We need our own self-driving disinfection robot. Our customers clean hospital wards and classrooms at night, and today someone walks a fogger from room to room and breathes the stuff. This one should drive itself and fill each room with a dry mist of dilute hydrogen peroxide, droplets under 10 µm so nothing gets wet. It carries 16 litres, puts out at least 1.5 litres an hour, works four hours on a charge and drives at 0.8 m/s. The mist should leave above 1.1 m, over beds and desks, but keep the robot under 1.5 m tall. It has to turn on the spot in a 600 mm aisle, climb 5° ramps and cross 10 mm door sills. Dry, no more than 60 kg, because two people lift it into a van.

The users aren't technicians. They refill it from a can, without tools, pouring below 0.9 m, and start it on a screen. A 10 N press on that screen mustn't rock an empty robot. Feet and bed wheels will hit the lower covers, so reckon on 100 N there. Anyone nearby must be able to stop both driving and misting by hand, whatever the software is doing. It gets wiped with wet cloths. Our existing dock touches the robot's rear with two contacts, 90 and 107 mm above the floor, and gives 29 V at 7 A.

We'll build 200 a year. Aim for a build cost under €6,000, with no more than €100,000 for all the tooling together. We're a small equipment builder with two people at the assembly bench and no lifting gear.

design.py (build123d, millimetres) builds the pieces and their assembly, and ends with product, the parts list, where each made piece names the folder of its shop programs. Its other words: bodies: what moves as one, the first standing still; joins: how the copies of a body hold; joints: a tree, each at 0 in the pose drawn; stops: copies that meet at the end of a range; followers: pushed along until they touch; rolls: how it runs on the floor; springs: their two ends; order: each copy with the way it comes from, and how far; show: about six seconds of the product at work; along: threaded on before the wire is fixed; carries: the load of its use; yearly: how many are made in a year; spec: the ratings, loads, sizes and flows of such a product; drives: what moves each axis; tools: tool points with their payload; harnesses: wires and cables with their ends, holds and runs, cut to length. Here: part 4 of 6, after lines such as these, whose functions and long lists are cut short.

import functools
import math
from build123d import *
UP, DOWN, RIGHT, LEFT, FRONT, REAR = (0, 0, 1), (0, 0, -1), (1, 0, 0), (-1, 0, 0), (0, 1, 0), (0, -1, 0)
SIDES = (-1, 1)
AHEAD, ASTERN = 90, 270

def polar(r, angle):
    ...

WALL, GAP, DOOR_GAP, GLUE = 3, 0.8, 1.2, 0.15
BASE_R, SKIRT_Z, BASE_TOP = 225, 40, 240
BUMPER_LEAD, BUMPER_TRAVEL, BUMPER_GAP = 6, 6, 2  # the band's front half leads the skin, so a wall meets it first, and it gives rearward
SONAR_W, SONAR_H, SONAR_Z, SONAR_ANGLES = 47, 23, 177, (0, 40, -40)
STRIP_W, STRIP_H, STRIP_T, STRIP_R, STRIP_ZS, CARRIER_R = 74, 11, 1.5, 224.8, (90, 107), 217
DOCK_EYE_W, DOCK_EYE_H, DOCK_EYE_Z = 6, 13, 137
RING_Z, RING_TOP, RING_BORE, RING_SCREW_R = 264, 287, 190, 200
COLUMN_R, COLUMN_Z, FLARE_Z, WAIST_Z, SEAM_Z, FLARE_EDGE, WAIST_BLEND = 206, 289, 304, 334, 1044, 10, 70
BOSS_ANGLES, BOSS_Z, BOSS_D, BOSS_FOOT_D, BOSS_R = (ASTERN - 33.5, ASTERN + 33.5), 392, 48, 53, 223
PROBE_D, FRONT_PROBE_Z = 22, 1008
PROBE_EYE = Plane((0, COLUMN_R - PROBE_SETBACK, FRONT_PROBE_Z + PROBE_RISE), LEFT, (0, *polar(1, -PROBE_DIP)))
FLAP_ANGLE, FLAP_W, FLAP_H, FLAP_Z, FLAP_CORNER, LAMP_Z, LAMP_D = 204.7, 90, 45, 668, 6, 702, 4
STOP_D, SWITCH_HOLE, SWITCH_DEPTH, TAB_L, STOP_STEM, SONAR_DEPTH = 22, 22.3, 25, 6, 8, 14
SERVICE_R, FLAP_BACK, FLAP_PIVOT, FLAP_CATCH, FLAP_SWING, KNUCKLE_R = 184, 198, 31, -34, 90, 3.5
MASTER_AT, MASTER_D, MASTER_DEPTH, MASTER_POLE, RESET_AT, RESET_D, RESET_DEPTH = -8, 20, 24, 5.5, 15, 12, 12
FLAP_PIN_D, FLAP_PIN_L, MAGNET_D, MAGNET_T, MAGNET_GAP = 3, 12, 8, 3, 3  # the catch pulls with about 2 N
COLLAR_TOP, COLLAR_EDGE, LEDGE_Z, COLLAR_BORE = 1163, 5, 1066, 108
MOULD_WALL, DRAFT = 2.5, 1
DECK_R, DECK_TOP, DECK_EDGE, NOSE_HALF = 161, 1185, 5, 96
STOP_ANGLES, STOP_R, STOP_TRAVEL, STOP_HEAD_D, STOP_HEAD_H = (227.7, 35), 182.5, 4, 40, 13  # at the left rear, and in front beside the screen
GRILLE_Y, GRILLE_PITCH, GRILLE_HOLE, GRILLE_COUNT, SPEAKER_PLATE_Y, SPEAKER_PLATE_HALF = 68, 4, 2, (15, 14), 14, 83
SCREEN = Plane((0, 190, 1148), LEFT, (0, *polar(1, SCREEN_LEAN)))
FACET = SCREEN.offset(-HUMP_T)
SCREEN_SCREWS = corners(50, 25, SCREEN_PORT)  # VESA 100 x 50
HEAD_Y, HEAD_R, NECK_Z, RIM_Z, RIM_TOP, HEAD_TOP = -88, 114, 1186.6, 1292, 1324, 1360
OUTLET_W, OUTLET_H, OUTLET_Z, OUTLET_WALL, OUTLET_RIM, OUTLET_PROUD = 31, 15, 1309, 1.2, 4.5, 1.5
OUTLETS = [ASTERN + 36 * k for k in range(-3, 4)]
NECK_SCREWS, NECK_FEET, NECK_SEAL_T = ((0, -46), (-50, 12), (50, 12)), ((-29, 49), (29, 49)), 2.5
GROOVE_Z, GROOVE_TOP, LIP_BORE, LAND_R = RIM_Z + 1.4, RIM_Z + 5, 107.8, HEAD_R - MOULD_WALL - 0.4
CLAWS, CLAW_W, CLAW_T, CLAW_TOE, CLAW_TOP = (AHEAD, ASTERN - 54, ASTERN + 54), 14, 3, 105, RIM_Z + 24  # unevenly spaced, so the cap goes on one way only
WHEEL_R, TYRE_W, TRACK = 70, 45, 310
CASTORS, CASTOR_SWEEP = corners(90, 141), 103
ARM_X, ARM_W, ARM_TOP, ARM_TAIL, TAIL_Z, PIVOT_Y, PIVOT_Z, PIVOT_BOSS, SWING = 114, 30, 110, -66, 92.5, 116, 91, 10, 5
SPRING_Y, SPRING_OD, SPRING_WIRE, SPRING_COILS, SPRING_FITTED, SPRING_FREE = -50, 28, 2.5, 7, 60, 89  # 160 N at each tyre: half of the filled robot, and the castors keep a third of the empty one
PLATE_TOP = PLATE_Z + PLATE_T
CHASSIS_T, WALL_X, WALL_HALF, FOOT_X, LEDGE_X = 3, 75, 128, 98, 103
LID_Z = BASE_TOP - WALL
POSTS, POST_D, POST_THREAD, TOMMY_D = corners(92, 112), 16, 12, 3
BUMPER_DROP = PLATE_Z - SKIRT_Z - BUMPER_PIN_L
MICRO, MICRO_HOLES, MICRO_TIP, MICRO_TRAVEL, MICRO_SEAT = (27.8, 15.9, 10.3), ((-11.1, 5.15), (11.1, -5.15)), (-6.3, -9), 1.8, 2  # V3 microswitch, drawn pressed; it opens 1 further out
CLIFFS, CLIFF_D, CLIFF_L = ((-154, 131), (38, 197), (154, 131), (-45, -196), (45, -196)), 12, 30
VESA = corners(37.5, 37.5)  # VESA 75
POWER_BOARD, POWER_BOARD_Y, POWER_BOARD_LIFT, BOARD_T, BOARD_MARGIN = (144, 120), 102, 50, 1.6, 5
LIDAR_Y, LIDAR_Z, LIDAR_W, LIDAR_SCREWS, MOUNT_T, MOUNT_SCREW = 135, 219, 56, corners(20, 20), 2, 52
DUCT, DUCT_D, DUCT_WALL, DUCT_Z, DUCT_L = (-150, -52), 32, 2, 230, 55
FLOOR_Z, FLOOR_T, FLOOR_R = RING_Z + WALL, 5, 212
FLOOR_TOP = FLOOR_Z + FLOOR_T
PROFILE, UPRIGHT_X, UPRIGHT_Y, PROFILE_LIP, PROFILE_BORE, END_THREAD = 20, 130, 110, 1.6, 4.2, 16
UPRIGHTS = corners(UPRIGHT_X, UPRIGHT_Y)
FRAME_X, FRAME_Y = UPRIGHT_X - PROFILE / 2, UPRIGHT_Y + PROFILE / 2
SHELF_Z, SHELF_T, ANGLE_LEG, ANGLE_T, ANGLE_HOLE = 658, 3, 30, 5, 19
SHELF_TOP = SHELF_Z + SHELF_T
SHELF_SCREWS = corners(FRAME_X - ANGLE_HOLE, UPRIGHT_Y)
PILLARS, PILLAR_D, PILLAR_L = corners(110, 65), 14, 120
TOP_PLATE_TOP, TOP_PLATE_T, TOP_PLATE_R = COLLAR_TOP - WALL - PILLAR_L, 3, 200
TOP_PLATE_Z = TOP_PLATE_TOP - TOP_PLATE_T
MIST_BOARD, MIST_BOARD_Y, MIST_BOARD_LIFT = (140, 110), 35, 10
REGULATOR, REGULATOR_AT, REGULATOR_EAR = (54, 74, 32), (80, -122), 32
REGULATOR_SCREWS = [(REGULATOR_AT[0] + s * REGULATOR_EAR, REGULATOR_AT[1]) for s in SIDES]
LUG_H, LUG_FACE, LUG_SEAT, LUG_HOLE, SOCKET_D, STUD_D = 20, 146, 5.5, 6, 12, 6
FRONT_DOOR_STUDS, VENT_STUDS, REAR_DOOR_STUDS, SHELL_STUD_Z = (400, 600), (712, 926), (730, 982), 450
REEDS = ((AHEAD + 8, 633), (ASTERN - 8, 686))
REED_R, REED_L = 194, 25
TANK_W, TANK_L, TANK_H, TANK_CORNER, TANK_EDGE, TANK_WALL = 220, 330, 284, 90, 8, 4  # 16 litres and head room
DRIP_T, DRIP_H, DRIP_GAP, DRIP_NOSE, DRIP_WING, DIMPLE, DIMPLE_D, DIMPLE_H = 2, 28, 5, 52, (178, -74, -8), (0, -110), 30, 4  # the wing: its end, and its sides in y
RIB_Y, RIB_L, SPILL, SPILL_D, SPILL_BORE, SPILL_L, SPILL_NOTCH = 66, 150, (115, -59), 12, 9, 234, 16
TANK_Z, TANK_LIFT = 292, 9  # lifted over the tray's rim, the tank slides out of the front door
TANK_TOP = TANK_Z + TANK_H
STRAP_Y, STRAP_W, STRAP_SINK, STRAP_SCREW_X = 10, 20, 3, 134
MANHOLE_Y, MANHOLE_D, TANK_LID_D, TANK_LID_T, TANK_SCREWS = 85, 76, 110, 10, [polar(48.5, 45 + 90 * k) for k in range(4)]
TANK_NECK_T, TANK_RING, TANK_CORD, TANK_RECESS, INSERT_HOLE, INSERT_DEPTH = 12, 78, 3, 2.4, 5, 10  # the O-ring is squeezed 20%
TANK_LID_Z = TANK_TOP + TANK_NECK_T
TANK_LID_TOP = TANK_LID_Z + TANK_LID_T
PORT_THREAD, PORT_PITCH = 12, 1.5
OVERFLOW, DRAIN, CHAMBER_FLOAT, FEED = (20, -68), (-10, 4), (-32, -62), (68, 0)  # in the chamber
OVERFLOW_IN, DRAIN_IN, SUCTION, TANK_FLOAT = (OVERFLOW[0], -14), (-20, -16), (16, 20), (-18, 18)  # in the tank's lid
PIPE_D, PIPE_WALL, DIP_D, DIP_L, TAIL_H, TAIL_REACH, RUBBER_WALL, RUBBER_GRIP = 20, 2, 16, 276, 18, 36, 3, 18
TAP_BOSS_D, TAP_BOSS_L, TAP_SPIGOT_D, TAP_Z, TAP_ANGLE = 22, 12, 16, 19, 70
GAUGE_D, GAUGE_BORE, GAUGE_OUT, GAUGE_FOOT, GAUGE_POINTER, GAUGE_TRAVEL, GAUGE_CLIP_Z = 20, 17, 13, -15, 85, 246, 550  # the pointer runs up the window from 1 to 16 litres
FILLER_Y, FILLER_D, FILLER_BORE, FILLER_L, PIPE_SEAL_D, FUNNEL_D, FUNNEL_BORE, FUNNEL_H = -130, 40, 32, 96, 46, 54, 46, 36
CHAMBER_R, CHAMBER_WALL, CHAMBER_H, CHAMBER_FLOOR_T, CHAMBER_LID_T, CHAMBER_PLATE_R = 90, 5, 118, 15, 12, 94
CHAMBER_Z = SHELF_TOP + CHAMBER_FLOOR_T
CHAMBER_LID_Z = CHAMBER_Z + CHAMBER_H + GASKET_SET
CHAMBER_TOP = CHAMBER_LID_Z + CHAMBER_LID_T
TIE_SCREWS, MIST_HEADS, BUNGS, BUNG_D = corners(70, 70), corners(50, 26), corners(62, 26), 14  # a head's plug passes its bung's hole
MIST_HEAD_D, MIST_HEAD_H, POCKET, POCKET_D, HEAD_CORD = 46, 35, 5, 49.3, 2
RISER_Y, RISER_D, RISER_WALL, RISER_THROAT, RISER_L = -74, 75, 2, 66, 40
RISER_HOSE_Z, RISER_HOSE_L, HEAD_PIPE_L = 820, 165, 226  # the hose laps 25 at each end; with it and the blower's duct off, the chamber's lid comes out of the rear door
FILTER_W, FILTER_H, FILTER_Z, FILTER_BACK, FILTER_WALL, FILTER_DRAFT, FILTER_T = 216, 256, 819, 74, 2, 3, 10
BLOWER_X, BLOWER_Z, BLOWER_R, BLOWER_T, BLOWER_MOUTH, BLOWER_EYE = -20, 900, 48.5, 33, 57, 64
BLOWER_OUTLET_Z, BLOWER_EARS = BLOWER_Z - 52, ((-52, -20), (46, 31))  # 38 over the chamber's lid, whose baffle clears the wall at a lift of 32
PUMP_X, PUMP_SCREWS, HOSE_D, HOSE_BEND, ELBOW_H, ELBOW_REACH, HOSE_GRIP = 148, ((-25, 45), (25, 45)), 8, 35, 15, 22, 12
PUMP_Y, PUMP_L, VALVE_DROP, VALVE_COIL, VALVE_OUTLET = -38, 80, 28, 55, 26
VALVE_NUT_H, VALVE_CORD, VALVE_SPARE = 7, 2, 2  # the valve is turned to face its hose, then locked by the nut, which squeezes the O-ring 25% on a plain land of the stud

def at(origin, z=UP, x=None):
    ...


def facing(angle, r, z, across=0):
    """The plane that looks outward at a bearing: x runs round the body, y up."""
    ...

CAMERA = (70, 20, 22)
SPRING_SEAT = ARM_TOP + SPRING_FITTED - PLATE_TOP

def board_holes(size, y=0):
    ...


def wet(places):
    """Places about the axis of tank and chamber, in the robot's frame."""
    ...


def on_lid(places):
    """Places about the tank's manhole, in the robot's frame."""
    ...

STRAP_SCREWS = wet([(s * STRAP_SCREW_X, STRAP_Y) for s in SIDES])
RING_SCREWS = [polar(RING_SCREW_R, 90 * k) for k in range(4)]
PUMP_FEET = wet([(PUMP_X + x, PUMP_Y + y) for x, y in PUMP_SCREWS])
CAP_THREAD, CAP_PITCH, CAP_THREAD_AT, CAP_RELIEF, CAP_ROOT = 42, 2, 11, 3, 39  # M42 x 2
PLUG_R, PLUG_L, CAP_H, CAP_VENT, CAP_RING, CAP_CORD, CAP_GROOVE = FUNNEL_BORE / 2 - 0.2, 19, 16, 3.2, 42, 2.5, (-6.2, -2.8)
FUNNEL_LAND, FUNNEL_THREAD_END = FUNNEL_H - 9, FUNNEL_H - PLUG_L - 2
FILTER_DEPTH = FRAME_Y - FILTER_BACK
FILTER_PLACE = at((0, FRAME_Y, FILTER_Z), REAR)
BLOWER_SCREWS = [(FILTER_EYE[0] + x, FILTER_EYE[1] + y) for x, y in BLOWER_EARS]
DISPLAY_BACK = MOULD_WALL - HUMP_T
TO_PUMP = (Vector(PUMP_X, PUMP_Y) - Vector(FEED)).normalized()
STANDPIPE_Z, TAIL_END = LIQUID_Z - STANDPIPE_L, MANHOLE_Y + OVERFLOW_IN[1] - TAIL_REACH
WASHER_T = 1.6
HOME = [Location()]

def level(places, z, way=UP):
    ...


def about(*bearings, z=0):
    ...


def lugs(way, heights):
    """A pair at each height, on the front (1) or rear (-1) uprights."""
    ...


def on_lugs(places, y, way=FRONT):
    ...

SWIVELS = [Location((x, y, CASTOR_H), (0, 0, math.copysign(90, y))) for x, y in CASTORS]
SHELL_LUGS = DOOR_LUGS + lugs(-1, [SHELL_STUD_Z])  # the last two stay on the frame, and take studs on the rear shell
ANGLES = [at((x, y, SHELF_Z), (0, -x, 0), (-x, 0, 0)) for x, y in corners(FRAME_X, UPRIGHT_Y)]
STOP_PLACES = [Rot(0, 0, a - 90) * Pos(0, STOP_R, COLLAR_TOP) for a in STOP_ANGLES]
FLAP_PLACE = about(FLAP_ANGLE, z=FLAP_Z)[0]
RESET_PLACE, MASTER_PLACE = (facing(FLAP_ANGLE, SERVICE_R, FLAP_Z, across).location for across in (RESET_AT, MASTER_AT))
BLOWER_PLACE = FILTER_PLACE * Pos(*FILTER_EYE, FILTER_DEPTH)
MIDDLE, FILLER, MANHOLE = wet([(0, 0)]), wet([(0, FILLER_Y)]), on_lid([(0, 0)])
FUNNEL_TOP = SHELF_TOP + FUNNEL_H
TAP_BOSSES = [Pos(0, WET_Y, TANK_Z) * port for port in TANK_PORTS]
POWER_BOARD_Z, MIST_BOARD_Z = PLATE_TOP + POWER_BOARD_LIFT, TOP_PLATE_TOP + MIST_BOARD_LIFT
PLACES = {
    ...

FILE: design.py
    "Side sonar": [facing(AHEAD + a, BASE_R - 0.4, SONAR_Z).location for a in SONAR_ANGLES[1:]],
    "Contact carrier": about(ASTERN),
    "Charging strip": [about(ASTERN, z=z)[0] for z in STRIP_ZS],
    "Contact stud": [at((0, STRIP_T - STRIP_R, z), FRONT) for z in STRIP_ZS],
    "Contact nut": [at((0, step - CARRIER_R, z), FRONT) for step in (0, 4) for z in STRIP_ZS],
    "Dock receiver": [facing(ASTERN, BASE_R - WALL - 0.06, DOCK_EYE_Z).location],
    "Column floor": [Pos(0, 0, FLOOR_Z)],
    "Floor screw": level(POSTS, FLOOR_TOP),
    "Cable duct": level([DUCT], DUCT_Z),
    "Light ring": HOME,
    "Ring screw": level(RING_SCREWS, RING_Z, DOWN),
    "Ring lights": [Pos(0, 0, FLOOR_TOP)],
    "Upright": level(UPRIGHTS, FLOOR_TOP),
    "Upright screw": level(UPRIGHTS, FLOOR_Z, DOWN) + level(UPRIGHTS, TOP_PLATE_TOP),
    "Shelf angle": ANGLES,
    "Angle screw": [place * at((ANGLE_T, ANGLE_HOLE, 0), RIGHT) for place in ANGLES],
    "Hammer nut": [place * at((-PROFILE_LIP, ANGLE_HOLE, 0), RIGHT) for place in ANGLES] + on_lugs(lugs(1, [FILTER_Z]) + SHELL_LUGS, FRAME_Y - PROFILE_LIP),
    "Shelf": [Pos(0, 0, SHELF_Z)],
    "Shelf screw": level(SHELF_SCREWS, SHELF_TOP),
    "Shelf nut": level(wet(TIE_SCREWS), SHELF_Z, DOWN),
    "Reed switch": [at((*polar(REED_R - 4, a), z), way) for (a, _), z, way in zip(REEDS, (SHELF_Z, SHELF_TOP), (DOWN, UP))],
    "Drip tray": level(MIDDLE, FLOOR_TOP),
    "Spill pipe": level(wet([SPILL]), FLOOR_TOP - SPILL_L),
    "Tank": level(MIDDLE, TANK_Z),
    "Tank strap": level(wet([(0, STRAP_Y)]), FLOOR_TOP),
    "Strap screw": level(STRAP_SCREWS, FLOOR_TOP + 2),
    "Tap boss": TAP_BOSSES,
    "Drain tap": [TAP_BOSSES[0] * Pos(0, 0, TAP_BOSS_L)],
    **dict.fromkeys(["Level gauge", "Gauge float"], [TAP_BOSSES[1] * Pos(0, 0, TAP_BOSS_L)]),
    "Gauge clip": level(wet([(0, TANK_L / 2 + TAP_BOSS_L + GAUGE_OUT)]), GAUGE_CLIP_Z),
    "Tank neck": level(MANHOLE, TANK_TOP),
    "Tank insert": level(on_lid(TANK_SCREWS), TANK_LID_Z),
    "Tank seal": level(MANHOLE, TANK_LID_Z - TANK_RECESS / 2),
    "Tank lid": level(MANHOLE, TANK_LID_Z),
    "Tank screw": level(on_lid(TANK_SCREWS), TANK_LID_TOP),
    "Pipe seal": level(FILLER, TANK_TOP),
    "Dip tube": level(on_lid([SUCTION]), TANK_LID_Z - DIP_L),
    "Strainer": level(on_lid([SUCTION]), TANK_LID_Z - DIP_L),
    "Tank float": level(on_lid([TANK_FLOAT]), TANK_LID_Z),
    "Elbow": level(on_lid([SUCTION]), TANK_LID_TOP) + [at((*wet([FEED])[0], CHAMBER_TOP), UP, TO_PUMP), at((*on_lid([DRAIN_IN])[0], TANK_LID_TOP), UP, LEFT)],
    "Hose tail": level(on_lid([OVERFLOW_IN]), TANK_LID_TOP),
    "Filler tube": level(FILLER, SHELF_TOP - FILLER_L),
    "Filler funnel": level(FILLER, SHELF_TOP),
    "Filler bowl": level(FILLER, FUNNEL_TOP - DRIP_T),
    "Filler cap": level(FILLER, FUNNEL_TOP),
    "Cap seal": level(FILLER, FUNNEL_TOP + sum(CAP_GROOVE) / 2),
    "Pump": level(wet([(PUMP_X, PUMP_Y)]), SHELF_TOP),
    "Pump screw": level(PUMP_FEET, SHELF_TOP + 3),
    "Pump nut": level(PUMP_FEET, SHELF_Z, DOWN),
    **dict.fromkeys(["Suction hose", "Feed hose", "Drain hose", "Overflow hose"], level(MIDDLE, 0)),
    "Overflow clip": level(wet([OVERFLOW]), STANDPIPE_Z + RUBBER_GRIP / 2) + level(wet([(OVERFLOW[0], TAIL_END + RUBBER_GRIP / 2)]), TANK_LID_TOP + TAIL_H, REAR),
    "Chamber floor": level(MIDDLE, SHELF_TOP),
    "Chamber wall": level(MIDDLE, CHAMBER_Z),
    "Standpipe": level(wet([OVERFLOW]), STANDPIPE_Z),
    "Drain valve": level(wet([DRAIN]), SHELF_TOP),
    "Valve nut": level(wet([DRAIN]), SHELF_TOP, DOWN),
    "Valve seal": level(wet([DRAIN]), SHELF_TOP - 0.375 * VALVE_CORD),
    "Chamber float": level(wet([CHAMBER_FLOAT]), CHAMBER_Z),
    "Mist head": [at((x, y, CHAMBER_Z - POCKET), UP, (x, 0, 0)) for x, y in wet(MIST_HEADS)],
    "Mist head ring": level(wet(MIST_HEADS), CHAMBER_Z - POCKET / 2),
    "Chamber gasket": level(MIDDLE, CHAMBER_Z + CHAMBER_H),
    "Chamber lid": level(MIDDLE, CHAMBER_LID_Z),
    "Tie spacer": level(wet(TIE_SCREWS), CHAMBER_Z),
    "Tie rod": level(wet(TIE_SCREWS), CHAMBER_TOP + 10),
    "Tie washer": level(wet(TIE_SCREWS), CHAMBER_TOP),
    "Tie nut": level(wet(TIE_SCREWS), CHAMBER_TOP + WASHER_T),
    "Baffle": level(MIDDLE, CHAMBER_LID_Z),
    "Cable bung": level(wet(BUNGS), CHAMBER_TOP),
    "Riser": [Pos(0, RISER_Y, CHAMBER_TOP - POCKET)],
    "Riser hose": [Pos(0, RISER_Y, RISER_HOSE_Z)],
    "Riser clip": [Pos(0, RISER_Y, RISER_HOSE_Z + z) for z in (12, RISER_HOSE_L - 12)],
    "Head pipe": [Pos(0, RISER_Y, NECK_Z - HEAD_PIPE_L)],
    "Filter box": [FILTER_PLACE],
    "Filter box washer": on_lugs(lugs(1, [FILTER_Z]), FRAME_Y + FILTER_WALL),
    "Filter box screw": on_lugs(lugs(1, [FILTER_Z]), FRAME_Y + FILTER_WALL + 1),
    "Filter": [FILTER_PLACE * Pos(0, 0, 2)],
    "Blower": [BLOWER_PLACE],
    "Impeller": [BLOWER_PLACE],
    "Blower screw": [FILTER_PLACE * place for place in level(BLOWER_SCREWS, FILTER_DEPTH - FILTER_WALL, DOWN)],
    "Blower nut": [BLOWER_PLACE * place for place in level(BLOWER_EARS, BLOWER_T)],
    "Blower duct": HOME,
    "Top plate": [Pos(0, 0, TOP_PLATE_Z)],
    "Tie mount": [at((-WALL_X, 116, 175), RIGHT, UP), at((WALL_X, 105, 190), LEFT), at((WALL_X + CHASSIS_T, SPRING_Y, 176), RIGHT), at((60, 99, TOP_PLATE_Z), DOWN, FRONT),
                  *level([(50, 118), (-55, 118)], COLLAR_TOP - WALL, DOWN), at((-135, 15, COLLAR_TOP - WALL), DOWN, FRONT),
                  at((-105, 25, SHELF_Z), DOWN, FRONT), at((-72, 140, SHELF_Z), DOWN, FRONT), at((-72, -140, SHELF_TOP), UP, FRONT), at((15, 125, TOP_PLATE_Z), DOWN, (-1, 1, 0)),
                  *[at((s * 90, 86, COLLAR_TOP - WALL), DOWN, FRONT) for s in SIDES], *level([(s * 70, 184) for s in SIDES], PLATE_TOP), at((-66, -62, SHELF_Z), DOWN, FRONT),
                  at((-WALL_X - CHASSIS_T, SPRING_Y, 186), LEFT)],
    "Short standoff": level(board_holes(MIST_BOARD, MIST_BOARD_Y), TOP_PLATE_TOP),
    "Mist board": [Pos(0, MIST_BOARD_Y, MIST_BOARD_Z)],
    "Mist regulator": level([REGULATOR_AT], TOP_PLATE_TOP),
    "Regulator screw": level(REGULATOR_SCREWS, TOP_PLATE_TOP + 3),
    **dict.fromkeys(["Collar", "Deck", "Front shell", "Rear shell", "Front door", "Front finger cup"], HOME),
    "Deck pillar": level(PILLARS, COLLAR_TOP - WALL, DOWN),
    "Pillar screw": level(PILLARS, TOP_PLATE_Z, DOWN),
    "Deck insert": level(PILLARS, COLLAR_TOP, DOWN),
    "Deck lens": about(180, 0),
    "Deck lights": about(180, 0),
    "Collar kerb": [Pos(0, 0, COLLAR_TOP)],
    "Speaker membrane": [Pos(0, GRILLE_Y, DECK_TOP)],
    "Speaker plate": [Pos(0, 0, DECK_TOP + GLUE)],
    "Speaker": [Pos(0, GRILLE_Y, DECK_TOP - MOULD_WALL)],
    **dict.fromkeys(["Stop switch", "Stop plunger", "Stop label"], STOP_PLACES),
    "Switch nut": [place * at((0, 0, -WALL), DOWN) for place in STOP_PLACES],
    "Screen housing": [SCREEN.location],
    "Display": [SCREEN.location],
    "Screen plate": [FACET.offset(-WALL - 2).location],
    "Screen screw": [FACET.location * place for place in level(SCREEN_SCREWS, -WALL - 2, DOWN)],
    "Neck seal": [Pos(0, HEAD_Y, DECK_TOP)],
    "Head neck": [Pos(0, HEAD_Y)],
    "Neck screw": level([(x, y + HEAD_Y) for x, y in NECK_SCREWS], DECK_TOP - MOULD_WALL, DOWN),
    "Head cap": [Pos(0, HEAD_Y)],
    "Head seal": [Pos(0, HEAD_Y, (GROOVE_Z + GROOVE_TOP) / 2)],
    "Bayonet ring": [Pos(0, HEAD_Y, GROOVE_TOP)],
    "Cap claw": [Pos(0, HEAD_Y) * place for place in about(*CLAWS)],
    **dict.fromkeys(["Outlet", "Outlet rim"], [Location((0, HEAD_Y, OUTLET_Z), (0, 0, a - AHEAD)) for a in OUTLETS]),
    "Lap strip": about(180, 0),
    "Shell lug": SHELL_LUGS,
    "Shell screw": on_lugs(SHELL_LUGS, FRAME_Y + LUG_SEAT),
    "Stud socket": on_lugs(SHELL_LUGS, LUG_FACE - 9),
    "Door stud": SHELL_LUGS,
    "Door magnet": [facing(a, COLUMN_R - WALL - 3.04, z).location for a, z in REEDS] + [FLAP_PLACE * at((FLAP_BACK - sunk, FLAP_CATCH, 0), way) for sunk, way in ((0, RIGHT), (MAGNET_GAP, LEFT))],
    "Level window": about(AHEAD),
    "Vent panel": about(AHEAD),
    "Rear door": about(ASTERN),
    "Rear finger cup": about(180),
    "Front probe": [PROBE_EYE.location],
    "Probe window": [facing(AHEAD, COLUMN_R - WALL, FRONT_PROBE_Z).location],
    "Probe holder": HOME,
    "Sensor boss": about(*BOSS_ANGLES, z=BOSS_Z),
    "Rear sensor": [facing(a, BOSS_R, BOSS_Z).location for a in BOSS_ANGLES],
    "Service box": [FLAP_PLACE],
    "Side flap": [FLAP_PLACE],
    "Flap pin": [FLAP_PLACE * at((FLAP_BACK, FLAP_PIVOT, s * (FLAP_H / 2 + WALL)), (0, 0, -s)) for s in SIDES],
    "Reset button": [RESET_PLACE],
    "Reset nut": [RESET_PLACE * at((0, 0, -2), DOWN)],
    "Status lamp": [facing(FLAP_ANGLE, COLUMN_R - WALL, LAMP_Z).location],
}


def fitted(name, piece):
    return [place * piece for place in PLACES[name]]


# What each piece is

STEEL, TURNING_STEEL, ALUMINIUM = "mild steel S235", "free-cutting steel 11SMnPb30", "aluminium 6061-T6"
WHITE, NATURAL, GREY, CYAN = "#fafafa plastic", "#e6e6df plastic", "#6f7174 paint", "#19e6f0 plastic"
EPDM = {"material": "rubber EPDM", "finish": "black rubber"}
STAINLESS = {"material": "stainless steel 316", "finish": "stainless steel"}
PITCH = {3: 0.5, 4: 0.7, 5: 0.8, 6: 1, 8: 1.25, 10: 1.5, PORT_THREAD: PORT_PITCH, PIPE_D: PORT_PITCH, CAP_THREAD: CAP_PITCH}


def thread(male, d, start, way, length, pitch=None):
    return {"male": male, "d": d, "pitch": pitch or PITCH[d], "from": start, "to": Vector(start) + Vector(way) * length}


def port_thread(length, way=DOWN):
    return thread(True, PORT_THREAD, (0, 0, 0), way, length)


def standoff_threads(d, length):
    return thread(True, d, (0, 0, 0), DOWN, 6), thread(False, d, (0, 0, length), DOWN, 2 * d)


def made(name, material, finish, *threads, **more):
    return {name: {"folder": name.lower().replace(" ", "_"), "material": material, "finish": finish, **({"threads": threads} if threads else {}), **more}}


def unit(name, material, finish, grams, *threads, **more):
    return {"bought": name, "material": material, "finish": finish, "grams": grams, **({"threads": threads} if threads else {}), **more}


PIECES = {
    **made("Base plate", STEEL, "black paint"),
    "Castor stem": unit("hooded equipment castor with two 50 mm wheels and an M10 x 20 stem, 40 kg", "zinc steel", "zinc steel", 23.3, thread(True, 10, (0, 0, 0), UP, 20)),
    "Castor hood": unit("hooded equipment castor with two 50 mm wheels and an M10 x 20 stem, 40 kg", "PA6", "black plastic", 27.6),
    "Castor wheels": unit("hooded equipment castor with two 50 mm wheels and an M10 x 20 stem, 40 kg", "PA6", "black plastic", 34.6),
    "Castor nut": {"bought": "ISO7040 M10", **STAINLESS},
    **made("Axle", "stainless steel 303", "stainless steel"),
    "Stator": unit("frameless outer-rotor motor 102 x 20, 24 V 100 W, 5 N m, Hall sensors and encoder reader", "electrical steel M400-50A", "copper", 700),
    "Magnet ring": unit("frameless outer-rotor motor 102 x 20, 24 V 100 W, 5 N m, Hall sensors and encoder reader", "mild steel S235", "steel", 220),
    "Encoder ring": unit("multipole encoder ring magnet 54 x 40, 4096 counts", "ferrite", "dark grey", 14),
    **made("Hub", ALUMINIUM, "black anodised aluminium"),
    **made("Hub cover", ALUMINIUM, "black anodised aluminium"),
    "Tyre": unit("solid polyurethane tyre 140 x 45, bore 116", "polyurethane", "black rubber", 240),
    "Lead bush": unit("flanged nylon cable bush 8 x 6.4 x 5", "PA6", "black plastic", 0.2),
    "Bearing inner ring": unit("sealed deep-groove ball bearing 6002-2RS C3, 15 x 32 x 9", "bearing steel 100Cr6", "steel", 8),
    "Bearing outer ring": unit("sealed deep-groove ball bearing 6002-2RS C3, 15 x 32 x 9", "bearing steel 100Cr6", "steel", 23),
    "Axle seal": unit("rotary shaft seal 15 x 25 x 5, type A, NBR", "rubber NBR", "black rubber", 3),
    "Hub screw": {"bought": "ISO7380 M3x10", **STAINLESS},
    **made("Swing arm", ALUMINIUM, "aluminium"),
    **made("Axle clamp", ALUMINIUM, "aluminium"),
    "Clamp screw": {"bought": "ISO4762 M6x50", **STAINLESS},
    "Pivot bush": unit("flanged plain bush 10 x 12 x 10, flange 18, plastic", "PA6", "dark grey plastic", 0.7),
    **made("Pivot fork", ALUMINIUM, "aluminium"),
    "Pivot screw": unit("shoulder screw 10 x 40, M8, ISO 7379, 12.9", "alloy steel 12.9", "blackened steel", 38.9, thread(True, 8, (0, 0, -2.8), DOWN, 10.2)),
    "Fork screw": {"bought": "ISO4762 M6x16", **STAINLESS},
    **made("Spring post", TURNING_STEEL, "zinc steel", thread(True, 8, (0, 0, -2.5), DOWN, 14.5), thread(False, 6, (0, 0, SPRING_SEAT), DOWN, POST_THREAD)),
    "Spring post nut": {"bought": "ISO7040 M8"},
    **made("Droop pad", "rubber NR", "black rubber"),
    **made("Bump sleeve", "rubber NR", "black rubber"),
    **made("Spring", "spring steel", "blackened steel"),
    **made("Spring cap", STEEL, "zinc steel"),
    "Spring cap screw": {"bought": "ISO4762 M6x14"},
    **made("Roll bar", "alloy steel 42CrMo4", "zinc steel"),
    "Roll bar bush": unit("polyurethane bush 10 x 14 x 12, 90 Shore A, greased", "TPU", "black rubber", 1.1),
    **made("Roll bar saddle", "PA12", "black plastic"),
    "Saddle screw": {"bought": "ISO7380 M4x20", **STAINLESS},
    **made("Chassis wall", STEEL, "black paint"),
    "Wall screw": {"bought": "ISO4762 M5x16"},
    "Foot nut": {"bought": "ISO7040 M5"},
    "Wall nut": {"bought": "CLINCH M6"},
    "Grommet": unit("rubber grommet for a 40 mm hole, 40 x 32, 3 mm panel", "rubber", "black rubber", 6, flexible=True),
    **made("Battery tray", STEEL, "black paint"),
    "Tray screw": {"bought": "ISO7380 M4x8"},
    **made("Battery pad", "foam", "black foam"),
    "Battery": unit("lithium-ion battery 7S, 25.2 V 30 Ah, with protection board, thermistor, and a blade fuse holder each for its load and charging sockets", "ABS", "blue plastic", 4800),
    "Main fuse": unit("blade fuse ISO 8820-3 type C, 30 A 32 V", "PA6", "green plastic", 1.5),
    "Charge fuse": unit("blade fuse ISO 8820-3 type C, 10 A 32 V", "PA6", "red plastic", 1.5),
    **made("Battery bridge", STEEL, "black paint"),
    "Bridge nut": {"bought": "CLINCH M4"},
    "Bridge screw": {"bought": "ISO7380 M4x8"},
    "Computer": unit("fanless navigation computer 12 V 12 W, with inertial unit", "aluminium", "dark grey paint", 620, *[thread(False, 4, (x, y, 0), UP, 8) for x, y in VESA]),
    "Computer screw": {"bought": "ISO7380 M4x8"},
    "Motor driver": unit("dual hub servo driver 24 V, 2 x 15 A peak, RS-485, with enable input and dynamic brake on loss of supply", "aluminium", "black anodised aluminium", 420),
    "Driver screw": {"bought": "ISO7380 M4x8"},
    "Master switch": unit("rotary battery master switch M20, 32 V 50 A, M4 terminals", "PA6", "red plastic", 30, thread(True, MASTER_D, (0, 0, 0), DOWN, 14, 1)),
    "Master switch nut": unit("panel nut M20 x 1", "brass", "nickel", 4, thread(False, MASTER_D, (0, 0, 0), UP, 3, 1)),
    "Long standoff": unit("brass board pillar M3 x 50, male and female", "brass", "brass", 11.1, *standoff_threads(3, POWER_BOARD_LIFT)),
    **made("Power board", "FR4", "green"),
    "Board screw": {"bought": "ISO7380 M3x6"},
    **made("Chassis deck", STEEL, "black paint"),
    **made("Lidar mount", "aluminium 5052-H32", "aluminium"),
    "Lidar": unit("time-of-flight lidar 56 x 56 x 42, 25 m, 5 V 2 W", "PC", "black plastic", 115, *[thread(False, 3, (x, y, 0), UP, 6) for x, y in LIDAR_SCREWS]),
    "Lidar screw": {"bought": "ISO7380 M3x6"},
    "Mount screw": {"bought": "ISO7380 M3x6"},
    **made("Slot post", TURNING_STEEL, "black paint", thread(True, 6, (0, 0, -2), DOWN, 10), thread(False, 5, (0, 0, FLOOR_Z - LID_Z), DOWN, POST_THREAD)),
    **made("Base lid", "ABS", "black plastic"),
    **made("Lidar seal", "foam", "black foam"),
    "Lid screw": {"bought": "ISO7380 M3x8"},
    **made("Seam bracket", STEEL, "black paint"),
    "Bracket nut": {"bought": "CLINCH M4"},
    "Bracket screw": {"bought": "ISO7380 M4x8"},
    "Bumper standoff": unit("male-female hexagon standoff M4 x 17 + 6, 7 across flats, brass", "brass", "brass", 5.9, *standoff_threads(4, BUMPER_DROP)),
    **made("Bumper", "ABS", "#85878b paint"),
    "Bumper screw": unit("low-head shoulder screw 5 x 4, M4 x 6, A2", "stainless steel 304", "stainless steel", 2.4, thread(True, 4, (0, 0, 0), DOWN, 6)),
    **made("Bumper striker", "PA12", WHITE),
    "Striker screw": {"bought": "TAPPING 3.5x13", **STAINLESS},
    **made("Switch seat", "PA12", WHITE),
    **made("Bumper spring", "stainless steel 304", "stainless steel"),
    "Bump switch": unit("sealed snap-action microswitch V3, plunger, 5 A, with leads", "PBT", "black plastic", 6.1),
    "Bump plunger": unit("sealed snap-action microswitch V3, plunger, 5 A, with leads", "PBT", "red plastic", 0.1),
    "Bump switch screw": {"bought": "ISO7380 M3x16"},
    "Cliff sensor": unit("infrared drop sensor M12 x 30, set to 80 mm, 5 V, with lead", "PBT", "black plastic", 8, thread(True, CLIFF_D, (0, 0, 0), UP, CLIFF_L, 1)),
    "Cliff sensor nut": unit("panel nut M12 x 1", "brass", "nickel", 1.4, thread(False, CLIFF_D, (0, 0, 0), UP, 3, 1)),
    **made("Front panel", "ABS", WHITE),
    **made("Rear panel", "ABS", WHITE),
    **made("Side panel", "ABS", WHITE),
    **made("Panel lug", "PA12", WHITE),
    "Panel screw": {"bought": "ISO7380 M4x8"},
    **made("Seam cover", "PA12", "#fafafa paint"),
    **made("Camera bezel", "PA12", "#b4b6b9 paint"),
    "Depth camera": unit("depth camera 70 x 20 x 22, USB, 5 V 2 W", "aluminium", "black plastic", 55, *[thread(False, 3, (s * CAMERA[0] / 2, 0, -CAMERA[2] / 2), (-s, 0, 0), 6) for s in SIDES]),
    "Camera screw": {"bought": "ISO7380 M3x8"},
    "Front sonar": unit("oval ultrasonic sensor 46 x 23, 5 V", "ABS", "white plastic", 15),
    "Side sonar": unit("oval ultrasonic sensor 46 x 23, 5 V", "ABS", "#3a3b3d plastic", 15),
    **made("Contact carrier", "PA12", WHITE),
    **made("Charging strip", "brass C260", "gold"),
    "Contact stud": unit("weld stud M4 x 16, brass", "brass C260", "brass", 1.8, thread(True, 4, (0, 0, 1), UP, 15)),
    "Contact nut": {"bought": "ISO4032 M4"},
    "Dock receiver": unit("infrared docking receiver 5 V", "PC", "#3a3b3d plastic", 3),
    **made("Column floor", STEEL, "black paint"),
    "Floor screw": {"bought": "ISO10642 M5x16"},
    **made("Cable duct", "PVC", "black plastic"),
    **made("Light ring", "PC", CYAN),
    "Ring screw": {"bought": "ISO7380 M4x8"},
    "Ring lights": unit("side-bend LED strip 5 x 12, 1.3 m, 12 V 5 W, cyan", "PVC", "white plastic", 90),
    **made("Upright", "aluminium 6063-T6", "aluminium"),
    "Upright screw": {"bought": "ISO7380 M5x16"},
    **made("Shelf angle", "aluminium 6063-T6", "aluminium"),
    "Angle screw": {"bought": "ISO7380 M5x10"},
    "Hammer nut": unit("spring-loaded hammer nut for profile 20, slot 6, M5, steel", "mild steel", "zinc steel", 1, thread(False, 5, (0, 0, 1.3), DOWN, 4.4)),
    **made("Shelf", "stainless steel 304", "stainless steel"),
    "Shelf screw": {"bought": "ISO7380 M5x10", **STAINLESS},
    "Shelf nut": {"bought": "CLINCH M6", "material": "stainless steel A286, hardened", "finish": "stainless steel"},  # the grade for stainless sheet
    "Reed switch": unit("self-adhesive reed door switch, 0.5 A", "ABS", "white plastic", 6),
    **made("Drip tray", "HDPE", NATURAL),
    **made("Spill pipe", "HDPE", "black plastic"),
    **made("Tank", "HDPE", NATURAL),
    "Tank strap": unit("tank strap 20 mm, with cam buckle and bolt-on ends", "webbing", "black", 60, flexible=True),
    "Strap screw": {"bought": "ISO7380 M5x8"},
    **made("Tap boss", "HDPE", NATURAL, thread(False, PORT_THREAD, (0, 0, TAP_BOSS_L), DOWN, TAP_BOSS_L + TANK_WALL)),
    "Drain tap": unit("drain tap with hose tail, M12 x 1.5 x 16, PP, with EPDM seal", "PP", "grey plastic", 14, port_thread(TAP_BOSS_L + TANK_WALL)),
    "Level gauge": unit("float level gauge 20 x 335 with red pointer, vent membrane and swivel foot M12 x 1.5, EPDM seal", "PVC", "clear", 46, port_thread(TAP_BOSS_L + TANK_WALL)),
    "Gauge float": unit("float level gauge 20 x 335 with red pointer, vent membrane and swivel foot M12 x 1.5, EPDM seal", "PP", "red plastic", 3),
    **made("Gauge clip", "HDPE", NATURAL),
    **made("Tank neck", "HDPE", NATURAL),
    "Tank insert": {"bought": "INSERT M4x8", **STAINLESS},
    "Tank seal": {"bought": "ORING 78x3", **EPDM},
    **made("Tank lid", "PP", NATURAL),
    "Tank screw": {"bought": "ISO7380 M4x16", **STAINLESS},
    "Pipe seal": unit("top-hat pipe grommet 40 x 46, EPDM", "rubber EPDM", "black rubber", 6),
    **made("Dip tube", "PP", NATURAL),
    "Strainer": unit("socket-weld suction strainer for 16 mm tube, PP", "PP", "grey plastic", 5),
    "Tank float": unit("two-level float switch M12, 285 long, PP, with EPDM seal", "PP", "white plastic", 35, port_thread(TANK_LID_T + 2, UP)),
    "Elbow": unit("swivel push-in elbow M12 x 1.5, 8 mm tube, PP with EPDM seals", "PP", "grey plastic", 7, port_thread(8)),
    "Hose tail": unit("swivel elbow hose tail M20 x 1.5, 20 mm hose, PP with EPDM seals", "PP", "grey plastic", 10, thread(True, PIPE_D, (0, 0, 0), DOWN, TANK_LID_T)),
    **made("Filler tube", "HDPE", NATURAL),
    **made("Filler funnel", "HDPE", NATURAL, thread(False, CAP_THREAD, (0, 0, FUNNEL_LAND), DOWN, FUNNEL_LAND - FUNNEL_THREAD_END)),
    **made("Filler bowl", "HDPE", NATURAL),
    **made("Filler cap", "HDPE", "blue plastic", thread(True, CAP_THREAD, (0, 0, -CAP_THREAD_AT), DOWN, PLUG_L - CAP_THREAD_AT)),
    "Cap seal": {"bought": "ORING 42x2.5", **EPDM},
    "Pump": unit("diaphragm pump 24 V 8 W, 0.8 L/min, push-in ports 8 mm, PP and EPDM", "PP", "dark grey plastic", 300),
    "Pump screw": {"bought": "ISO7380 M4x12", **STAINLESS},
    "Pump nut": {"bought": "ISO10511 M4", **STAINLESS},
    "Suction hose": unit("polyethylene hose 8 x 6", "LDPE", "clear", 6, flexible=True),
    "Feed hose": unit("polyethylene hose 8 x 6", "LDPE", "clear", 4, flexible=True),
    "Drain hose": unit("polyethylene hose 8 x 6", "LDPE", "clear", 3, flexible=True),
    "Overflow hose": unit("90 degree elbow hose 20 x 26, EPDM", "rubber EPDM", "black rubber", 40),
    "Overflow clip": unit("worm-drive hose clip 20 to 32, A4", "stainless steel 316", "stainless steel", 13),
    **made("Chamber floor", "PP", NATURAL),
    **made("Chamber wall", "PP", NATURAL),
    **made("Standpipe", "PP", NATURAL),
    "Drain valve": unit("solenoid drain valve 24 V 5 W, positionable stud M12 x 1.5, normally open, PP and EPDM", "PP", "black plastic", 140, port_thread(12, UP),
                        thread(True, PORT_THREAD, (0, 0, -VALVE_CORD), DOWN, VALVE_NUT_H)),
    "Valve nut": unit("sealing lock nut M12 x 1.5 with O-ring recess, PP", "PP", "grey plastic", 2, thread(False, PORT_THREAD, (0, 0, VALVE_NUT_H), DOWN, VALVE_NUT_H - VALVE_CORD)),
    "Valve seal": {"bought": "ORING 12x2", **EPDM},
    "Chamber float": unit("float switch M12, 66 long, PP, with EPDM seal", "PP", "white plastic", 15, port_thread(CHAMBER_FLOOR_T + 2)),
    "Mist head": unit("ultrasonic mist maker 46 x 35, 1.7 MHz, 24 V 24 W, with dry-run cut-out", "stainless steel 304", "stainless steel", 210),
    "Mist head ring": {"bought": "ORING 46x2", **EPDM},
    **made("Chamber gasket", "foam", "black foam"),
    **made("Chamber lid", "PP", NATURAL),
    **made("Tie spacer", "PP", NATURAL),
    "Tie rod": {"bought": "ROD M6x170", **STAINLESS},
    "Tie washer": unit("large washer 6.4 x 18 x 1.6, ISO 7093, A4", "stainless steel 316", "stainless steel", 2.8),
    "Tie nut": {"bought": "ISO7040 M6", **STAINLESS},
    **made("Baffle", "PP", NATURAL),
    "Cable bung": unit("slit rubber cable grommet for a 14 mm hole, 4.8 bore, EPDM", "rubber EPDM", "black rubber", 3),
    **made("Riser", "PP", NATURAL),
    "Riser hose": unit("coupling hose 75 x 81, 165 long, EPDM", "rubber EPDM", "black rubber", 140),
    "Riser clip": unit("worm-drive hose clip 70 to 90, A4", "stainless steel 316", "stainless steel", 22),
    **made("Head pipe", "PVC", "grey plastic"),
    **made("Filter box", "ABS", "black plastic"),
    "Filter box washer": {"bought": "ISO7089 M5"},
    "Filter box screw": {"bought": "ISO7380 M5x8"},
    **made("Filter", "foam", "black foam"),
    "Blower": unit("centrifugal blower 97 x 33 with brushless motor, 24 V 20 W, 50 m3/h", "PBT-GF30", "black plastic", 150),
    "Impeller": unit("centrifugal blower 97 x 33 with brushless motor, 24 V 20 W, 50 m3/h", "PBT-GF30", "black plastic", 40),
    "Blower screw": {"bought": "ISO4762 M4x40", **STAINLESS},
    "Blower nut": {"bought": "ISO10511 M4", **STAINLESS},
    **made("Blower duct", "rubber EPDM", "black rubber"),
    **made("Top plate", STEEL, "black paint"),
    "Tie mount": unit("self-adhesive cable tie mount 19 x 19", "PA6", "black plastic", 1),
    "Short standoff": unit("brass board pillar M3 x 10, male and female", "brass", "brass", 2.2, *standoff_threads(3, MIST_BOARD_LIFT)),
    **made("Mist board", "FR4", "green"),
    "Mist regulator": unit("potted buck-boost converter, 18 to 36 V in, 24 V 8 A out", "aluminium", "aluminium", 270),
    "Regulator screw": {"bought": "ISO7380 M4x8"},
    **made("Collar", "ABS", WHITE),
    **made("Collar kerb", "ABS", WHITE),
    **made("Deck", "ABS", GREY),
    **made("Deck pillar", ALUMINIUM, "aluminium", thread(True, 5, (0, 0, -1.6), DOWN, 8.4), thread(False, 5, (0, 0, PILLAR_L), DOWN, POST_THREAD)),
    "Pillar screw": {"bought": "ISO7380 M5x12"},
    "Deck insert": {"bought": "INSERT M5x8"},
    **made("Deck lens", "acrylic", CYAN),
    "Deck lights": unit("self-adhesive LED strip 8 x 150, 12 V 1 W, cyan, IP65", "PVC", "white plastic", 3),
    **made("Speaker plate", "ABS", GREY),
    "Speaker membrane": unit("self-adhesive waterproof acoustic membrane 70 x 66, on a PET backing, IP67", "PET", "black plastic", 0.5),
    "Speaker": unit("voice speaker 50 mm with plastic cone, 8 ohm, 1 W", "zinc steel", "black", 37),
    "Stop switch": unit("emergency stop switch 22 mm, IEC 60947-5-5, 40 mm mushroom head, push to lock and pull to release, 2 NC with positive opening, 3 A, IP65 with panel seal", "PA6", "#f5c400 plastic", 26, thread(True, STOP_D, (0, 0, 0), DOWN, 14, 1)),
    "Stop plunger": unit("emergency stop switch 22 mm, IEC 60947-5-5, 40 mm mushroom head, push to lock and pull to release, 2 NC with positive opening, 3 A, IP65 with panel seal", "PA6", "red plastic", 12),
    "Switch nut": unit("panel nut M22 x 1", "brass", "nickel", 4, thread(False, STOP_D, (0, 0, 0), UP, 3, 1)),
    "Stop label": unit("self-adhesive yellow polyester label for an emergency stop, cut to shape", "PET", "#f5c400 plastic", 0.4),
    **made("Screen housing", "ABS", GREY),
    "Display": unit("9 inch touch display with processor, radios and aerials, 12 V 7 W", "glass", "#5f6063 plastic", 560, *[thread(False, 4, (x, y, DISPLAY_BACK), UP, 10) for x, y in SCREEN_SCREWS]),
    **made("Screen plate", STEEL, "zinc steel"),
    "Screen screw": {"bought": "ISO7380 M4x16"},
    **made("Neck seal", "foam", "black foam"),
    **made("Head neck", "ASA", WHITE),
    "Neck screw": {"bought": "TAPPING 3.5x13", **STAINLESS},
    **made("Head cap", "ASA", WHITE),
    "Head seal": unit("endless sponge cord ring 218 x 3, closed-cell EPDM", "foam", "black foam", 2.5),
    **made("Bayonet ring", "ABS", WHITE),
    **made("Cap claw", "PA12", WHITE),
    **made("Outlet", "PA12", "black plastic"),
    **made("Outlet rim", "PA12", WHITE),
    **made("Front shell", "ABS", WHITE),
    **made("Rear shell", "ABS", WHITE),
    **made("Lap strip", "ABS", WHITE),
    **made("Shell lug", "ABS", WHITE),
    "Shell screw": {"bought": "ISO7380 M5x10"},

    "Stud socket": unit("rubber socket 12 x 9 for a 6 mm stud", "rubber", "black rubber", 1),
    **made("Door stud", "PA12", WHITE),
    "Door magnet": {"bought": "MAGNET 8x3"},
    **made("Front door", "ABS", WHITE),
    **made("Level window", "acrylic", "clear"),
    **made("Front finger cup", "PA12", "#fafafa paint"),
    **made("Vent panel", "ABS", WHITE),
    **made("Rear door", "ABS", WHITE),
    **made("Rear finger cup", "PA12", "#fafafa paint"),
    "Front probe": unit("time-of-flight floor sensor 18 x 14 x 12, 8 x 8 zones over 45 degrees, 4 m, serial, 5 V", "ABS", "black plastic", 4),
    **made("Probe window", "acrylic", WHITE),
    **made("Probe holder", "PA12", "black plastic"),
    **made("Sensor boss", "PA12", "#fafafa paint"),
    "Rear sensor": unit("round range sensor 22 x 20 with dome lens, 5 V", "ABS", "black plastic", 10),
    **made("Service box", "PA12", WHITE),
    **made("Side flap", "PA12", "#fafafa paint"),
    "Flap pin": {"bought": "ISO2338 3x12", **STAINLESS},
    "Reset button": unit("short panel push button 12 mm, momentary, 36 V 2 A", "stainless steel 304", "stainless steel", 9, thread(True, RESET_D, (0, 0, 0), DOWN, RESET_DEPTH, 1)),
    "Reset nut": unit("panel nut M12 x 1", "brass", "nickel", 1.4, thread(False, RESET_D, (0, 0, 0), UP, 3, 1)),
    "Status lamp": unit("LED indicator 4 mm, 5 V, cyan", "PC", "#19e6f0 plastic", 1),
}


def copies(name, *numbers):
    return [f"{name}-{k}" for k in numbers or range(1, len(PLACES[name]) + 1)]


def share(name, k, count):
    """The k-th lot of count copies."""
    return copies(name, *range(count * (k - 1) + 1, count * k + 1))


def place_of(copy):
    name, _, k = copy.rpartition("-")
    return PLACES[name][int(k) - 1]


def point_on(copy, point):
    return (place_of(copy) * Pos(*point)).position


def way_on(copy, way):
    return point_on(copy, way) - point_on(copy, (0, 0, 0))


# What moves, and what holds together

HANDS = ((1, "left", -1), (2, "right", 1))
STOPS = ((1, "rear"), (2, "front"))
CAP_TURN = 360 * (PLUG_L - CAP_THREAD_AT) / CAP_PITCH
CASTOR_NUMBERS = range(1, len(CASTORS) + 1)
DOORS = (("front door", FRONT, FRONT_DOOR_STUDS), ("vent panel", FRONT, VENT_STUDS), ("rear door", REAR, REAR_DOOR_STUDS))

BODIES = {
    "chassis": ["Base plate-1"],
    **{f"{hand} arm": [f"{n}-{k}" for n in ("Swing arm", "Axle", "Axle clamp", "Roll bar bush", "Stator")] + [c for n in ("Clamp screw", "Pivot bush", "Lead bush", "Bearing inner ring") for c in share(n, k, 2)] for k, hand, _ in HANDS},
    **{f"{hand} wheel": [f"{n}-{k}" for n in ("Hub", "Hub cover", "Axle seal", "Tyre", "Magnet ring", "Encoder ring")] + share("Bearing outer ring", k, 2) + share("Hub screw", k, 6) for k, hand, _ in HANDS},
    **{f"castor {k}": [f"Castor hood-{k}"] for k in CASTOR_NUMBERS},
    **{f"castor wheels {k}": [f"Castor wheels-{k}"] for k in CASTOR_NUMBERS},
    "impeller": ["Impeller-1"],
    "bumper": ["Bumper-1", "Bumper striker-1", *copies("Striker screw")],
    "bump plunger": ["Bump plunger-1"],
    "gauge float": ["Gauge float-1"],
    **{f"{end} stop": [f"Stop plunger-{k}"] for k, end in STOPS},
    "front door": ["Front door-1", "Level window-1", "Front finger cup-1", "Door magnet-1", *share("Door stud", 1, 4)],
    "vent panel": ["Vent panel-1", *share("Door stud", 2, 4)],
    "rear door": ["Rear door-1", "Rear finger cup-1", "Door magnet-2", *share("Door stud", 3, 4)],
    "filler cap": ["Filler cap-1", "Cap seal-1"],
    "side flap": ["Side flap-1", "Door magnet-3"],
}


def joint(name, kind, on, moves, origin, axis, **more):
    return {"name": name, "type": kind, "on": on, "moves": moves, "at": origin, "axis": axis, **more}


JOINTS = [
    *[joint(f"{hand} suspension", "hinge", "chassis", f"{hand} arm", (s * ARM_X, PIVOT_Y, PIVOT_Z), LEFT, range=[-SWING, SWING]) for _, hand, s in HANDS],
    *[joint(f"{hand} wheel", "hinge", f"{hand} arm", f"{hand} wheel", (s * TRACK / 2, 0, WHEEL_R), LEFT) for _, hand, s in HANDS],
    *[joint(f"swivel {k}", "hinge", "chassis", f"castor {k}", SWIVELS[k - 1].position, UP) for k in CASTOR_NUMBERS],
    *[joint(f"castor roll {k}", "hinge", f"castor {k}", f"castor wheels {k}", PLACES["Castor wheels"][k - 1].position, LEFT) for k in CASTOR_NUMBERS],
    joint("blower", "hinge", "chassis", "impeller", point_on("Blower-1", (0, 0, 20)), REAR),
    joint("bumper", "slide", "chassis", "bumper", (0, 0, SKIRT_Z), REAR, range=[0, BUMPER_TRAVEL]),
    joint("bump switch", "slide", "chassis", "bump plunger", point_on("Bump switch-1", (*MICRO_TIP, MICRO[2] / 2)), REAR, range=[0, MICRO_TRAVEL]),
    joint("gauge float", "slide", "chassis", "gauge float", point_on("Level gauge-1", (0, 0, GAUGE_OUT)), UP, range=[0, GAUGE_TRAVEL], holds_by="load"),
    *[joint(f"{end} stop", "slide", "chassis", f"{end} stop", STOP_PLACES[k - 1].position, DOWN, range=[0, STOP_TRAVEL], holds_by=[f"Stop switch-{k}", f"Stop plunger-{k}"]) for k, end in STOPS],
    *[joint(door, "slide", "chassis", door, (0, way[1] * LUG_FACE, sum(studs) / 2), way, range=[0, 80], comes_out=True, holds_by=[f"Stud socket-{4 * k + 1}", f"Door stud-{4 * k + 1}"])
      for k, (door, way, studs) in enumerate(DOORS)],
    joint("filler cap", "screw", "chassis", "filler cap", (*FILLER[0], FUNNEL_TOP), UP, pitch=CAP_PITCH, range=[0, CAP_TURN], comes_out=True),
    joint("side flap", "hinge", "chassis", "side flap", point_on("Side flap-1", (FLAP_BACK, FLAP_PIVOT, 0)), UP, range=[0, FLAP_SWING]),
]


def joined(how, host, *guests):
    return [[guest, host, how] for guest in guests]


def paired(how, guests, hosts):
    return [[guest, host, how] for guest, host in zip(guests, hosts)]


def drive_joins(k):
    return [
        *joined("press", f"Axle-{k}", f"Stator-{k}"),
        *joined("press", f"Hub cover-{k}", f"Axle seal-{k}"),
        *joined("press", f"Axle clamp-{k}", f"Roll bar bush-{k}"),
        *paired("press", share("Bearing outer ring", k, 2), [f"Hub cover-{k}", f"Hub-{k}"]),
        *joined("glue", f"Hub-{k}", f"Magnet ring-{k}", f"Tyre-{k}"),
        *joined("glue", f"Axle-{k}", *share("Lead bush", k, 2)),
        *joined("glue", f"Hub cover-{k}", f"Encoder ring-{k}"),
        *joined("press", f"Swing arm-{k}", *share("Pivot bush", k, 2)),
        *joined("glue", f"Spring cap-{k}", f"Bump sleeve-{k}"),
        *joined("glue", "Base plate-1", f"Droop pad-{k}"),
        *joined("press", f"Chassis wall-{k}", *share("Wall nut", k, 2)),
    ]


PANELS = ["Front panel-1", "Rear panel-1", "Side panel-1", "Side panel-2"]
# Plastics are welded by hot plate or hot gas, the contact studs by capacitor discharge. Sensors, lamp and speaker are bedded in silicone, which is cut to change them.
# Lugs are screwed to the frame and studs pushed into their sockets before a cover is bonded to them, so the frame is their fixture.
# Clinch nuts are pressed until the sheet flows into their groove. Screws that go into metal without a lock nut have threadlocker.
JOINS = [
    *drive_joins(1),
    *drive_joins(2),
    *[join for k, panel in enumerate(PANELS, 1) for join in joined("glue", panel, *share("Panel lug", k, 2))],
    *joined("glue", "Front panel-1", "Camera bezel-1", "Front sonar-1", *copies("Side sonar")),
    *joined("glue", "Rear panel-1", "Contact carrier-1", "Dock receiver-1"),
    *paired("weld", copies("Contact stud"), copies("Charging strip")),
    *[join for k, bracket in enumerate(copies("Seam bracket"), 1) for join in joined("press", bracket, *share("Bracket nut", k, 2))],
    *joined("press", "Battery bridge-1", *copies("Bridge nut")),
    *joined("press", "Battery-1", "Main fuse-1", "Charge fuse-1"),
    *paired("snap", copies("Seam cover"), copies("Seam bracket")),
    *joined("glue", "Column floor-1", "Cable duct-1", "Ring lights-1"),
    *joined("press", "Shelf-1", *copies("Shelf nut")),
    *joined("glue", "Shelf-1", *copies("Reed switch")),
    *joined("glue", "Chassis deck-1", "Lidar seal-1"),
    *joined("weld", "Drip tray-1", "Spill pipe-1"),
    *joined("weld", "Tank-1", "Tank neck-1", *copies("Tap boss"), "Gauge clip-1"),
    *joined("snap", "Gauge clip-1", "Level gauge-1"),
    *joined("press", "Tank neck-1", *copies("Tank insert")),  # knurled and set hot
    *joined("weld", "Filler funnel-1", "Filler tube-1", "Filler bowl-1"),
    *joined("press", "Pipe seal-1", "Filler tube-1"),
    *joined("weld", "Dip tube-1", "Tank lid-1", "Strainer-1"),
    *joined("weld", "Chamber floor-1", "Chamber wall-1", "Standpipe-1"),
    *joined("press", "Chamber floor-1", *copies("Mist head ring")),
    *paired("press", copies("Mist head"), copies("Mist head ring")),
    *joined("weld", "Chamber lid-1", "Baffle-1", "Riser-1"),
    *joined("press", "Suction hose-1", "Pump-1", "Elbow-1"),  # the collets of the push-in ports hold the three thin hoses
    *joined("press", "Feed hose-1", "Pump-1", "Elbow-2"),
    *joined("press", "Drain hose-1", "Drain valve-1", "Elbow-3"),
    *joined("press", "Overflow hose-1", "Standpipe-1", "Hose tail-1"),
    *joined("clamp", "Overflow hose-1", *copies("Overflow clip")),
    *joined("press", "Riser hose-1", "Riser-1", "Head pipe-1"),
    *joined("clamp", "Riser hose-1", *copies("Riser clip")),
    *joined("press", "Chamber lid-1", *copies("Cable bung")),
    *joined("press", "Blower duct-1", "Blower-1", "Chamber lid-1"),
    *joined("press", "Filter box-1", "Filter-1"),
    *paired("glue", copies("Tie mount"), [*copies("Chassis wall", 1, 2, 2), "Top plate-1", *copies("Collar", 1, 1, 1), *copies("Shelf", 1, 1, 1), "Top plate-1", *copies("Collar", 1, 1),
                                          *copies("Base plate", 1, 1), "Shelf-1", "Chassis wall-1"]),
    *joined("press", "Deck-1", *copies("Deck insert")),  # knurled and set hot
    *joined("glue", "Deck-1", *copies("Deck lens"), "Speaker membrane-1", "Speaker plate-1", "Speaker-1"),
    *joined("glue", "Collar-1", "Collar kerb-1"),
    *paired("glue", copies("Deck lights"), copies("Deck lens")),
    *joined("glue", "Collar-1", *copies("Stop label")),
    *joined("glue", "Head cap-1", *copies("Outlet rim"), *copies("Cap claw")),
    *paired("glue", copies("Outlet"), copies("Outlet rim")),
    *joined("glue", "Head neck-1", "Head pipe-1", "Bayonet ring-1"),
    *joined("press", "Head seal-1", "Head neck-1", "Head cap-1"),  # the seal's friction keeps the bayonet at its stop; the cap twists off for rinsing
    *joined("glue", "Front shell-1", *copies("Shell lug")[:8], "Probe holder-1", "Probe window-1"),
    *joined("glue", "Probe holder-1", "Front probe-1"),
    *joined("glue", "Rear shell-1", *share("Shell lug", 3, 4), *copies("Door stud", 13, 14), *copies("Lap strip"), *copies("Sensor boss"), "Service box-1", "Status lamp-1"),
    *paired("glue", copies("Rear sensor"), copies("Sensor boss")),
    *paired("glue", copies("Stud socket"), copies("Shell lug")),  # each keeps a shell screw captive, and its key passes through
    *joined("glue", "Service box-1", "Door magnet-4", *copies("Flap pin")),
    *joined("glue", *BODIES["side flap"]),
    *[join for door, _, _ in DOORS for join in joined("glue", *BODIES[door])],
]


# Order of assembly


def listed(what):
    return what if isinstance(what, list) else copies(what) if what in PLACES else [what]


def put(what, way=None, travel=None, **more):
    return [{"put": listed(what), **({"from": way, "travel": travel} if travel else {}), **more}]


def each(what, travel, way=UP):
    """Each copy comes along an axis of its own; those that come the same way share a step."""
    lots = {}
    for copy in listed(what):
        lots.setdefault(tuple(round(v, 4) + 0 for v in way_on(copy, way)), []).append(copy)
    return [step for direction, lot in lots.items() for step in put(lot, direction, travel)]


def group(name, *steps):
    return [{"group": name, "steps": sum(steps, [])}]


def drive_order(k, hand, s):
    out, inward = (s, 0, 0), (-s, 0, 0)
    bearing = lambda n: [f"Bearing inner ring-{n}", f"Bearing outer ring-{n}"]
    return [
        *group(f"{hand} rotor", put(f"Hub-{k}"), put(bearing(2 * k), inward, 50), put(f"Magnet ring-{k}", inward, 40), put(f"Tyre-{k}", out, 60)),
        *group(f"{hand} cover", put(f"Hub cover-{k}"), put(f"Encoder ring-{k}", out, 15), put(bearing(2 * k - 1), out, 15), put(f"Axle seal-{k}", inward, 10)),
        *group(f"{hand} clamp", put(f"Axle clamp-{k}"), each(f"Roll bar bush-{k}", 15)),
        *group(f"{hand} arm", put(f"Swing arm-{k}"), each(share("Pivot bush", k, 2), 15)),
        *group(f"{hand} drive", put(f"Axle-{k}"), each(share("Lead bush", k, 2), 10), put(f"Stator-{k}", out, 45), put(f"@{hand} cover", inward, 55), put(f"@{hand} rotor", out, 55),
               each(share("Hub screw", k, 6), 15), put(f"@{hand} arm", UP, 80), put(f"@{hand} clamp", DOWN, 80), each(share("Clamp screw", k, 2), 60)),
        *group(f"{hand} wall", put(f"Chassis wall-{k}"), each(share("Wall nut", k, 2), 10), put(f"Grommet-{k}", out, 10)),
        *group(f"{hand} bump stop", put(f"Spring cap-{k}"), put(f"Bump sleeve-{k}", DOWN, 10)),
        *group(f"contact {k}", put(f"Charging strip-{k}"), put(f"Contact stud-{k}", FRONT, 10)),
    ]


def hammer_nuts(*numbers):
    return [step for c in copies("Hammer nut", *numbers) for step in put(c, way_on(c, UP), 8, turn={"at": place_of(c).position, "axis": way_on(c, UP), "angle": 90})]


ORDER = sum([
    *[drive_order(*hand) for hand in HANDS],
    *[group(f"bracket {k}", put(f"Seam bracket-{k}"), each(share("Bracket nut", k, 2), 8)) for k in (1, 2, 3, 4)],
    group("computer", put("Battery bridge"), each("Bridge nut", 8), put("Computer", UP, 30), each("Computer screw", 12)),
    group("lidar", put("Lidar mount"), put("Lidar", UP, 25), each("Lidar screw", 10)),
    group("chassis deck", put("Chassis deck"), put("@lidar", DOWN, 40), each("Mount screw", 10)),
    group("camera", put("Camera bezel"), each("Depth camera", 25, DOWN), each("Camera screw", 12)),
    group("front panel", put("Front panel"), put("@camera", UP, 50), each(["Front sonar-1", *copies("Side sonar")], 20, DOWN)),
    group("rear panel", put("Rear panel"), put("Contact carrier", FRONT, 20), put("@contact 1", REAR, 25), put("@contact 2", REAR, 25),
          each(share("Contact nut", 1, 2), 15), each(share("Contact nut", 2, 2), 15), put("Dock receiver", FRONT, 15)),
    group("column frame", put("Column floor"), put("Upright", UP, 20), each(share("Upright screw", 1, 4), 20), put("Light ring", DOWN, 30), each("Ring screw", 12),
          put("Ring lights", UP, 800), put("Cable duct", DOWN, 30)),
    group("bumper", put("Bumper"), put("Bumper striker", UP, 20), each("Striker screw", 15)),
    group("switch seat", put("Switch seat"), each("Bumper spring", 20)),
    group("roll bar", put("Roll bar"), each("Roll bar saddle", 15)),
    group("drip tray", put("Drip tray"), put("Spill pipe", DOWN, 10)),
    group("filler", put("Filler funnel"), put("Filler tube", DOWN, 10), put("Filler bowl", UP, 10)),
